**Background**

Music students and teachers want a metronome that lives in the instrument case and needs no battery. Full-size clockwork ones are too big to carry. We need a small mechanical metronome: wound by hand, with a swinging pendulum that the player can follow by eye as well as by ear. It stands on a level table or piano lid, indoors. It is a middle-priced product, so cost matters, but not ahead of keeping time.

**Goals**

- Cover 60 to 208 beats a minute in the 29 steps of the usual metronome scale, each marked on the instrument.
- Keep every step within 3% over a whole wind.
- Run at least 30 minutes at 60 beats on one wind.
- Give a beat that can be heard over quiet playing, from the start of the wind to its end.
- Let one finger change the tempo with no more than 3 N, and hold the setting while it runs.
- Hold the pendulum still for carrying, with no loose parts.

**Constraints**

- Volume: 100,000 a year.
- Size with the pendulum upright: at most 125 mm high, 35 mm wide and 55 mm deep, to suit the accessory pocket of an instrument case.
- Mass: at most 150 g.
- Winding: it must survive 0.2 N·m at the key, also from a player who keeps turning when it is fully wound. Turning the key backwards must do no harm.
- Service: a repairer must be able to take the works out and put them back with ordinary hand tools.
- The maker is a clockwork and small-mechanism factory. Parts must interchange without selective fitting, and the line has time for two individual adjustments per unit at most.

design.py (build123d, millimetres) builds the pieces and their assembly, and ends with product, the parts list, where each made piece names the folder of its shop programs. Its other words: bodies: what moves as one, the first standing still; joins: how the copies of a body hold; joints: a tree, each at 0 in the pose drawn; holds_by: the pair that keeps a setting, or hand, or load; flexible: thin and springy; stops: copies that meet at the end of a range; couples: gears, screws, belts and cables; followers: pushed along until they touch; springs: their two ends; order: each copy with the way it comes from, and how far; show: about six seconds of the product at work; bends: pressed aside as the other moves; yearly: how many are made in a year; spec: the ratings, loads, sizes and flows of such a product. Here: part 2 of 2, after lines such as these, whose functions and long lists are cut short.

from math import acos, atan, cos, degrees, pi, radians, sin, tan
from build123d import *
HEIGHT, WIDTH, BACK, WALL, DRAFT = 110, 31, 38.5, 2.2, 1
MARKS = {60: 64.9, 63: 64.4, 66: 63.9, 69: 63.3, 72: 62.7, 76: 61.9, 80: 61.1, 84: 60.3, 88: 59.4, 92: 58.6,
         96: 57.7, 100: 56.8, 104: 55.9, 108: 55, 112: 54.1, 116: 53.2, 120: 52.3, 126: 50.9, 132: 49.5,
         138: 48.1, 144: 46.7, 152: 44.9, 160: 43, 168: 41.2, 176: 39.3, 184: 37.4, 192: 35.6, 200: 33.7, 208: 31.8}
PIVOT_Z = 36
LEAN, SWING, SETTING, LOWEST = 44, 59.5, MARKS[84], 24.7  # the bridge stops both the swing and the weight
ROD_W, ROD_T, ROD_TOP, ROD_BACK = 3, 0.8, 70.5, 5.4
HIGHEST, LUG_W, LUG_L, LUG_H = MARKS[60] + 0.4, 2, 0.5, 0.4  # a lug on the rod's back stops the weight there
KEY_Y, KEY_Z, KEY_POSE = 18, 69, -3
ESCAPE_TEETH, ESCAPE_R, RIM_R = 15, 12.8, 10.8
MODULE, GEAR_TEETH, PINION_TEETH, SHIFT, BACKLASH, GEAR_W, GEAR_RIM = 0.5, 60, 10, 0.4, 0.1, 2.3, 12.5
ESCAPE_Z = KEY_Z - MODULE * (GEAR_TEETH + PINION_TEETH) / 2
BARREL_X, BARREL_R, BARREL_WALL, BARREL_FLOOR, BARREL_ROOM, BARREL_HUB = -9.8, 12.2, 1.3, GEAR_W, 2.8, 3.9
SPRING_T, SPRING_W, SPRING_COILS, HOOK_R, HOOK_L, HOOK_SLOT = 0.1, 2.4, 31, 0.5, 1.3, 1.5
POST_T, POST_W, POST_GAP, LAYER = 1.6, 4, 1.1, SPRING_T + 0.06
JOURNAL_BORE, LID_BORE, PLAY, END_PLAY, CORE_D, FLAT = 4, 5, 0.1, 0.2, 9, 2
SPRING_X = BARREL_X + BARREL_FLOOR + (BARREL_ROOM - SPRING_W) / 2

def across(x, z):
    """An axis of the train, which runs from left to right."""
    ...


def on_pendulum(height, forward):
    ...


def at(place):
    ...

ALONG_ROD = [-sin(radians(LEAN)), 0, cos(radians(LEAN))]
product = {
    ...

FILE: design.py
    "joins": [
        ["Key dish-1", "Case-1", "glue"],
        ["Left cheek-1", "Right cheek-1", "press"],  # for handling; in the frame, the limbs keep the cheeks together
        ["Rear bearing-1", "Frame-1", "press"],  # knurled
        ["Barrel lid-1", "Barrel-1", "snap"],
        ["Escape wheel-1", "Escape arbor-1", "overmould"],
        ["Rod hub-1", "Pendulum shaft-1", "press"],
        ["Rod hub-1", "Pendulum rod-1", "stake"], ["Bob-1", "Pendulum rod-1", "stake"],
        ["Pallet bush-1", "Pallet-1", "stake"], ["Sliding weight-1", "Weight spring-1", "stake"],
    ],

    "joints": [
        # The key turns clockwise only, and stops after about fifteen turns, when the spring lies tight
        {"name": "wind", "type": "hinge", "on": "case", "moves": "winder", "at": [0, KEY_Y, KEY_Z], "axis": [-1, 0, 0], "holds_by": ["Pawl-1", "Ratchet wheel-1"]},
        {"name": "barrel", "type": "hinge", "on": "case", "moves": "barrel", "at": [0, KEY_Y, KEY_Z], "axis": [1, 0, 0]},
        {"name": "escape", "type": "hinge", "on": "case", "moves": "escape wheel", "at": [0, KEY_Y, ESCAPE_Z], "axis": [1, 0, 0]},
        {"name": "swing", "type": "hinge", "on": "case", "moves": "pendulum", "at": [0, 0, PIVOT_Z], "axis": [0, 1, 0], "range": [LEAN - SWING, LEAN + SWING], "holds_by": "hand"},
        {"name": "tempo", "type": "slide", "on": "pendulum", "moves": "weight", "at": at(on_pendulum(SETTING, ROD_BACK)), "axis": ALONG_ROD,
         "range": [LOWEST - SETTING, HIGHEST - SETTING], "holds_by": ["Weight spring-1", "Pendulum rod-1"]},
    ],
    "stops": [*[{"joint": "swing", "at": LEAN + s * SWING, "between": ["Pendulum rod-1", "Bridge-1"]} for s in (-1, 1)],
              {"joint": "tempo", "at": LOWEST - SETTING, "between": ["Sliding weight-1", "Bridge-1"]},
              {"joint": "tempo", "at": HIGHEST - SETTING, "between": ["Weight spring-1", "Pendulum rod-1"]}],
    "couples": [{"follows": "barrel", "drive": "escape", "ratio": -PINION_TEETH / GEAR_TEETH, "between": ["Barrel-1", "Escape wheel-1"]}],
    "followers": [{"joint": "escape", "between": ["Escape wheel-1", "Pallet-1"], "toward": 1, "runs_on": 360 / ESCAPE_TEETH}],
    "bends": [["Pawl-1", "Ratchet wheel-1"], ["Weight spring-1", "Pendulum rod-1"]],
    "springs": [{"copy": "Mainspring-1", "from": ["winder", at(across(SPRING_X, KEY_Z) * Pos(CORE_D / 2 - HOOK_L, -HOOK_R, SPRING_W / 2))],
                 "to": ["barrel", at(across(SPRING_X, KEY_Z) * Pos(-BARREL_R - POST_T / 2, -(POST_W + SPRING_T) / 2, SPRING_W / 2))]}],
    "order": [
        {"group": "barrel", "steps": [
            {"put": ["Barrel-1"]},
            {"put": ["Mainspring-1"], "from": [1, 0, 0], "travel": 10},  # greased, wound small and pushed out of a sleeve
            {"put": ["Winding arbor-1"], "from": [1, 0, 0], "travel": 15},
            {"put": ["Barrel lid-1"], "from": [1, 0, 0], "travel": 20},
            {"put": ["Ratchet wheel-1"], "from": [1, 0, 0], "travel": 10}]},
        {"group": "escape wheel", "steps": [{"put": ["Escape arbor-1"]}, {"put": ["Escape wheel-1"], "from": [1, 0, 0], "travel": 20}]},  # moulded on
        {"group": "train", "steps": [
            {"put": ["@barrel"]},
            {"put": ["@escape wheel"], "from": [0, 0, -1], "travel": 20},
            {"put": ["Left cheek-1"], "from": [-1, 0, 0], "travel": 22},
            {"put": ["Right cheek-1"], "from": [1, 0, 0], "travel": 10}]},
        {"group": "movement", "steps": [
            {"put": ["Frame-1"]},
            {"put": ["Rear bearing-1"], "from": [0, 1, 0], "travel": 8},
            {"put": ["Pawl-1"], "from": [0, -1, 0], "travel": 40},
            {"put": ["Rivet-1", "Rivet-2"], "from": [0, -1, 0], "travel": 40},
            {"put": ["@train"], "from": [0, -1, 0], "travel": 40}]},
        {"group": "pallet", "steps": [
            {"put": ["Pallet bush-1"]},
            {"put": ["Pallet-1"], "from": [0, -1, 0], "travel": 5},
            {"put": ["Set screw-1"], "from": [-v for v in ALONG_ROD], "travel": 6}]},
        {"group": "pendulum", "steps": [  # when complete it is balanced in a jig on its own pivots, with the weight at 60, by drilling the bob
            {"put": ["Pendulum shaft-1"]},
            {"put": ["Rod hub-1"], "from": [0, -1, 0], "travel": 10},
            {"put": ["Pendulum rod-1"], "from": [0, -1, 0], "travel": 10},
            {"put": ["Bob-1"], "from": [0, -1, 0], "travel": 10},
            {"put": ["Sliding weight-1"], "from": [0, -1, 0], "travel": 10},
            {"put": ["Weight spring-1"], "from": [0, 1, 0], "travel": 10}]},
        {"group": "works", "steps": [
            {"put": ["@movement"]},
            {"put": ["Tempo plate-1"], "from": [0, -1, 0], "travel": 10},
            {"put": ["@pallet"], "from": [0, 0, -1], "travel": 40},
            {"put": ["@pendulum"], "from": [0, -1, 0], "travel": 40},  # through plate and bush into the rear bearing
            {"put": ["Bridge-1"], "from": [0, -1, 0], "travel": 15},
            {"put": ["Frame screw-1", "Frame screw-2"], "from": [0, 1, 0], "travel": 40}]},  # then the pallet is oiled, the works are run, and the set screw tightened where the beat is even
        {"group": "key", "steps": [{"put": ["Key-1"]}, {"put": ["Key stud-1"], "from": [-1, 0, 0], "travel": 8}]},
        {"put": ["Case-1"]},
        {"put": ["Key dish-1"], "from": [1, 0, 0], "travel": 10},
        {"put": ["@works"], "from": [0, -1, 0], "travel": 50},
        {"put": [f"Plate screw-{k}" for k in (1, 2, 3, 4)], "from": [0, -1, 0], "travel": 15},
        {"put": ["@key"], "from": [1, 0, 0], "travel": 16},
    ],
    "show": [{"move": {"wind": 360}, "seconds": 1.2},
             {"move": {"tempo": MARKS[120] - SETTING}, "seconds": 0.8},
             *[{"move": {"swing": swing}, "seconds": 60 / 120} for swing in (2 * LEAN, 0) * 4]],
    "spec": {"size": [None, 50, HEIGHT], "loads": [{"joint": "wind", "newton_metres": 0.2}]},
}
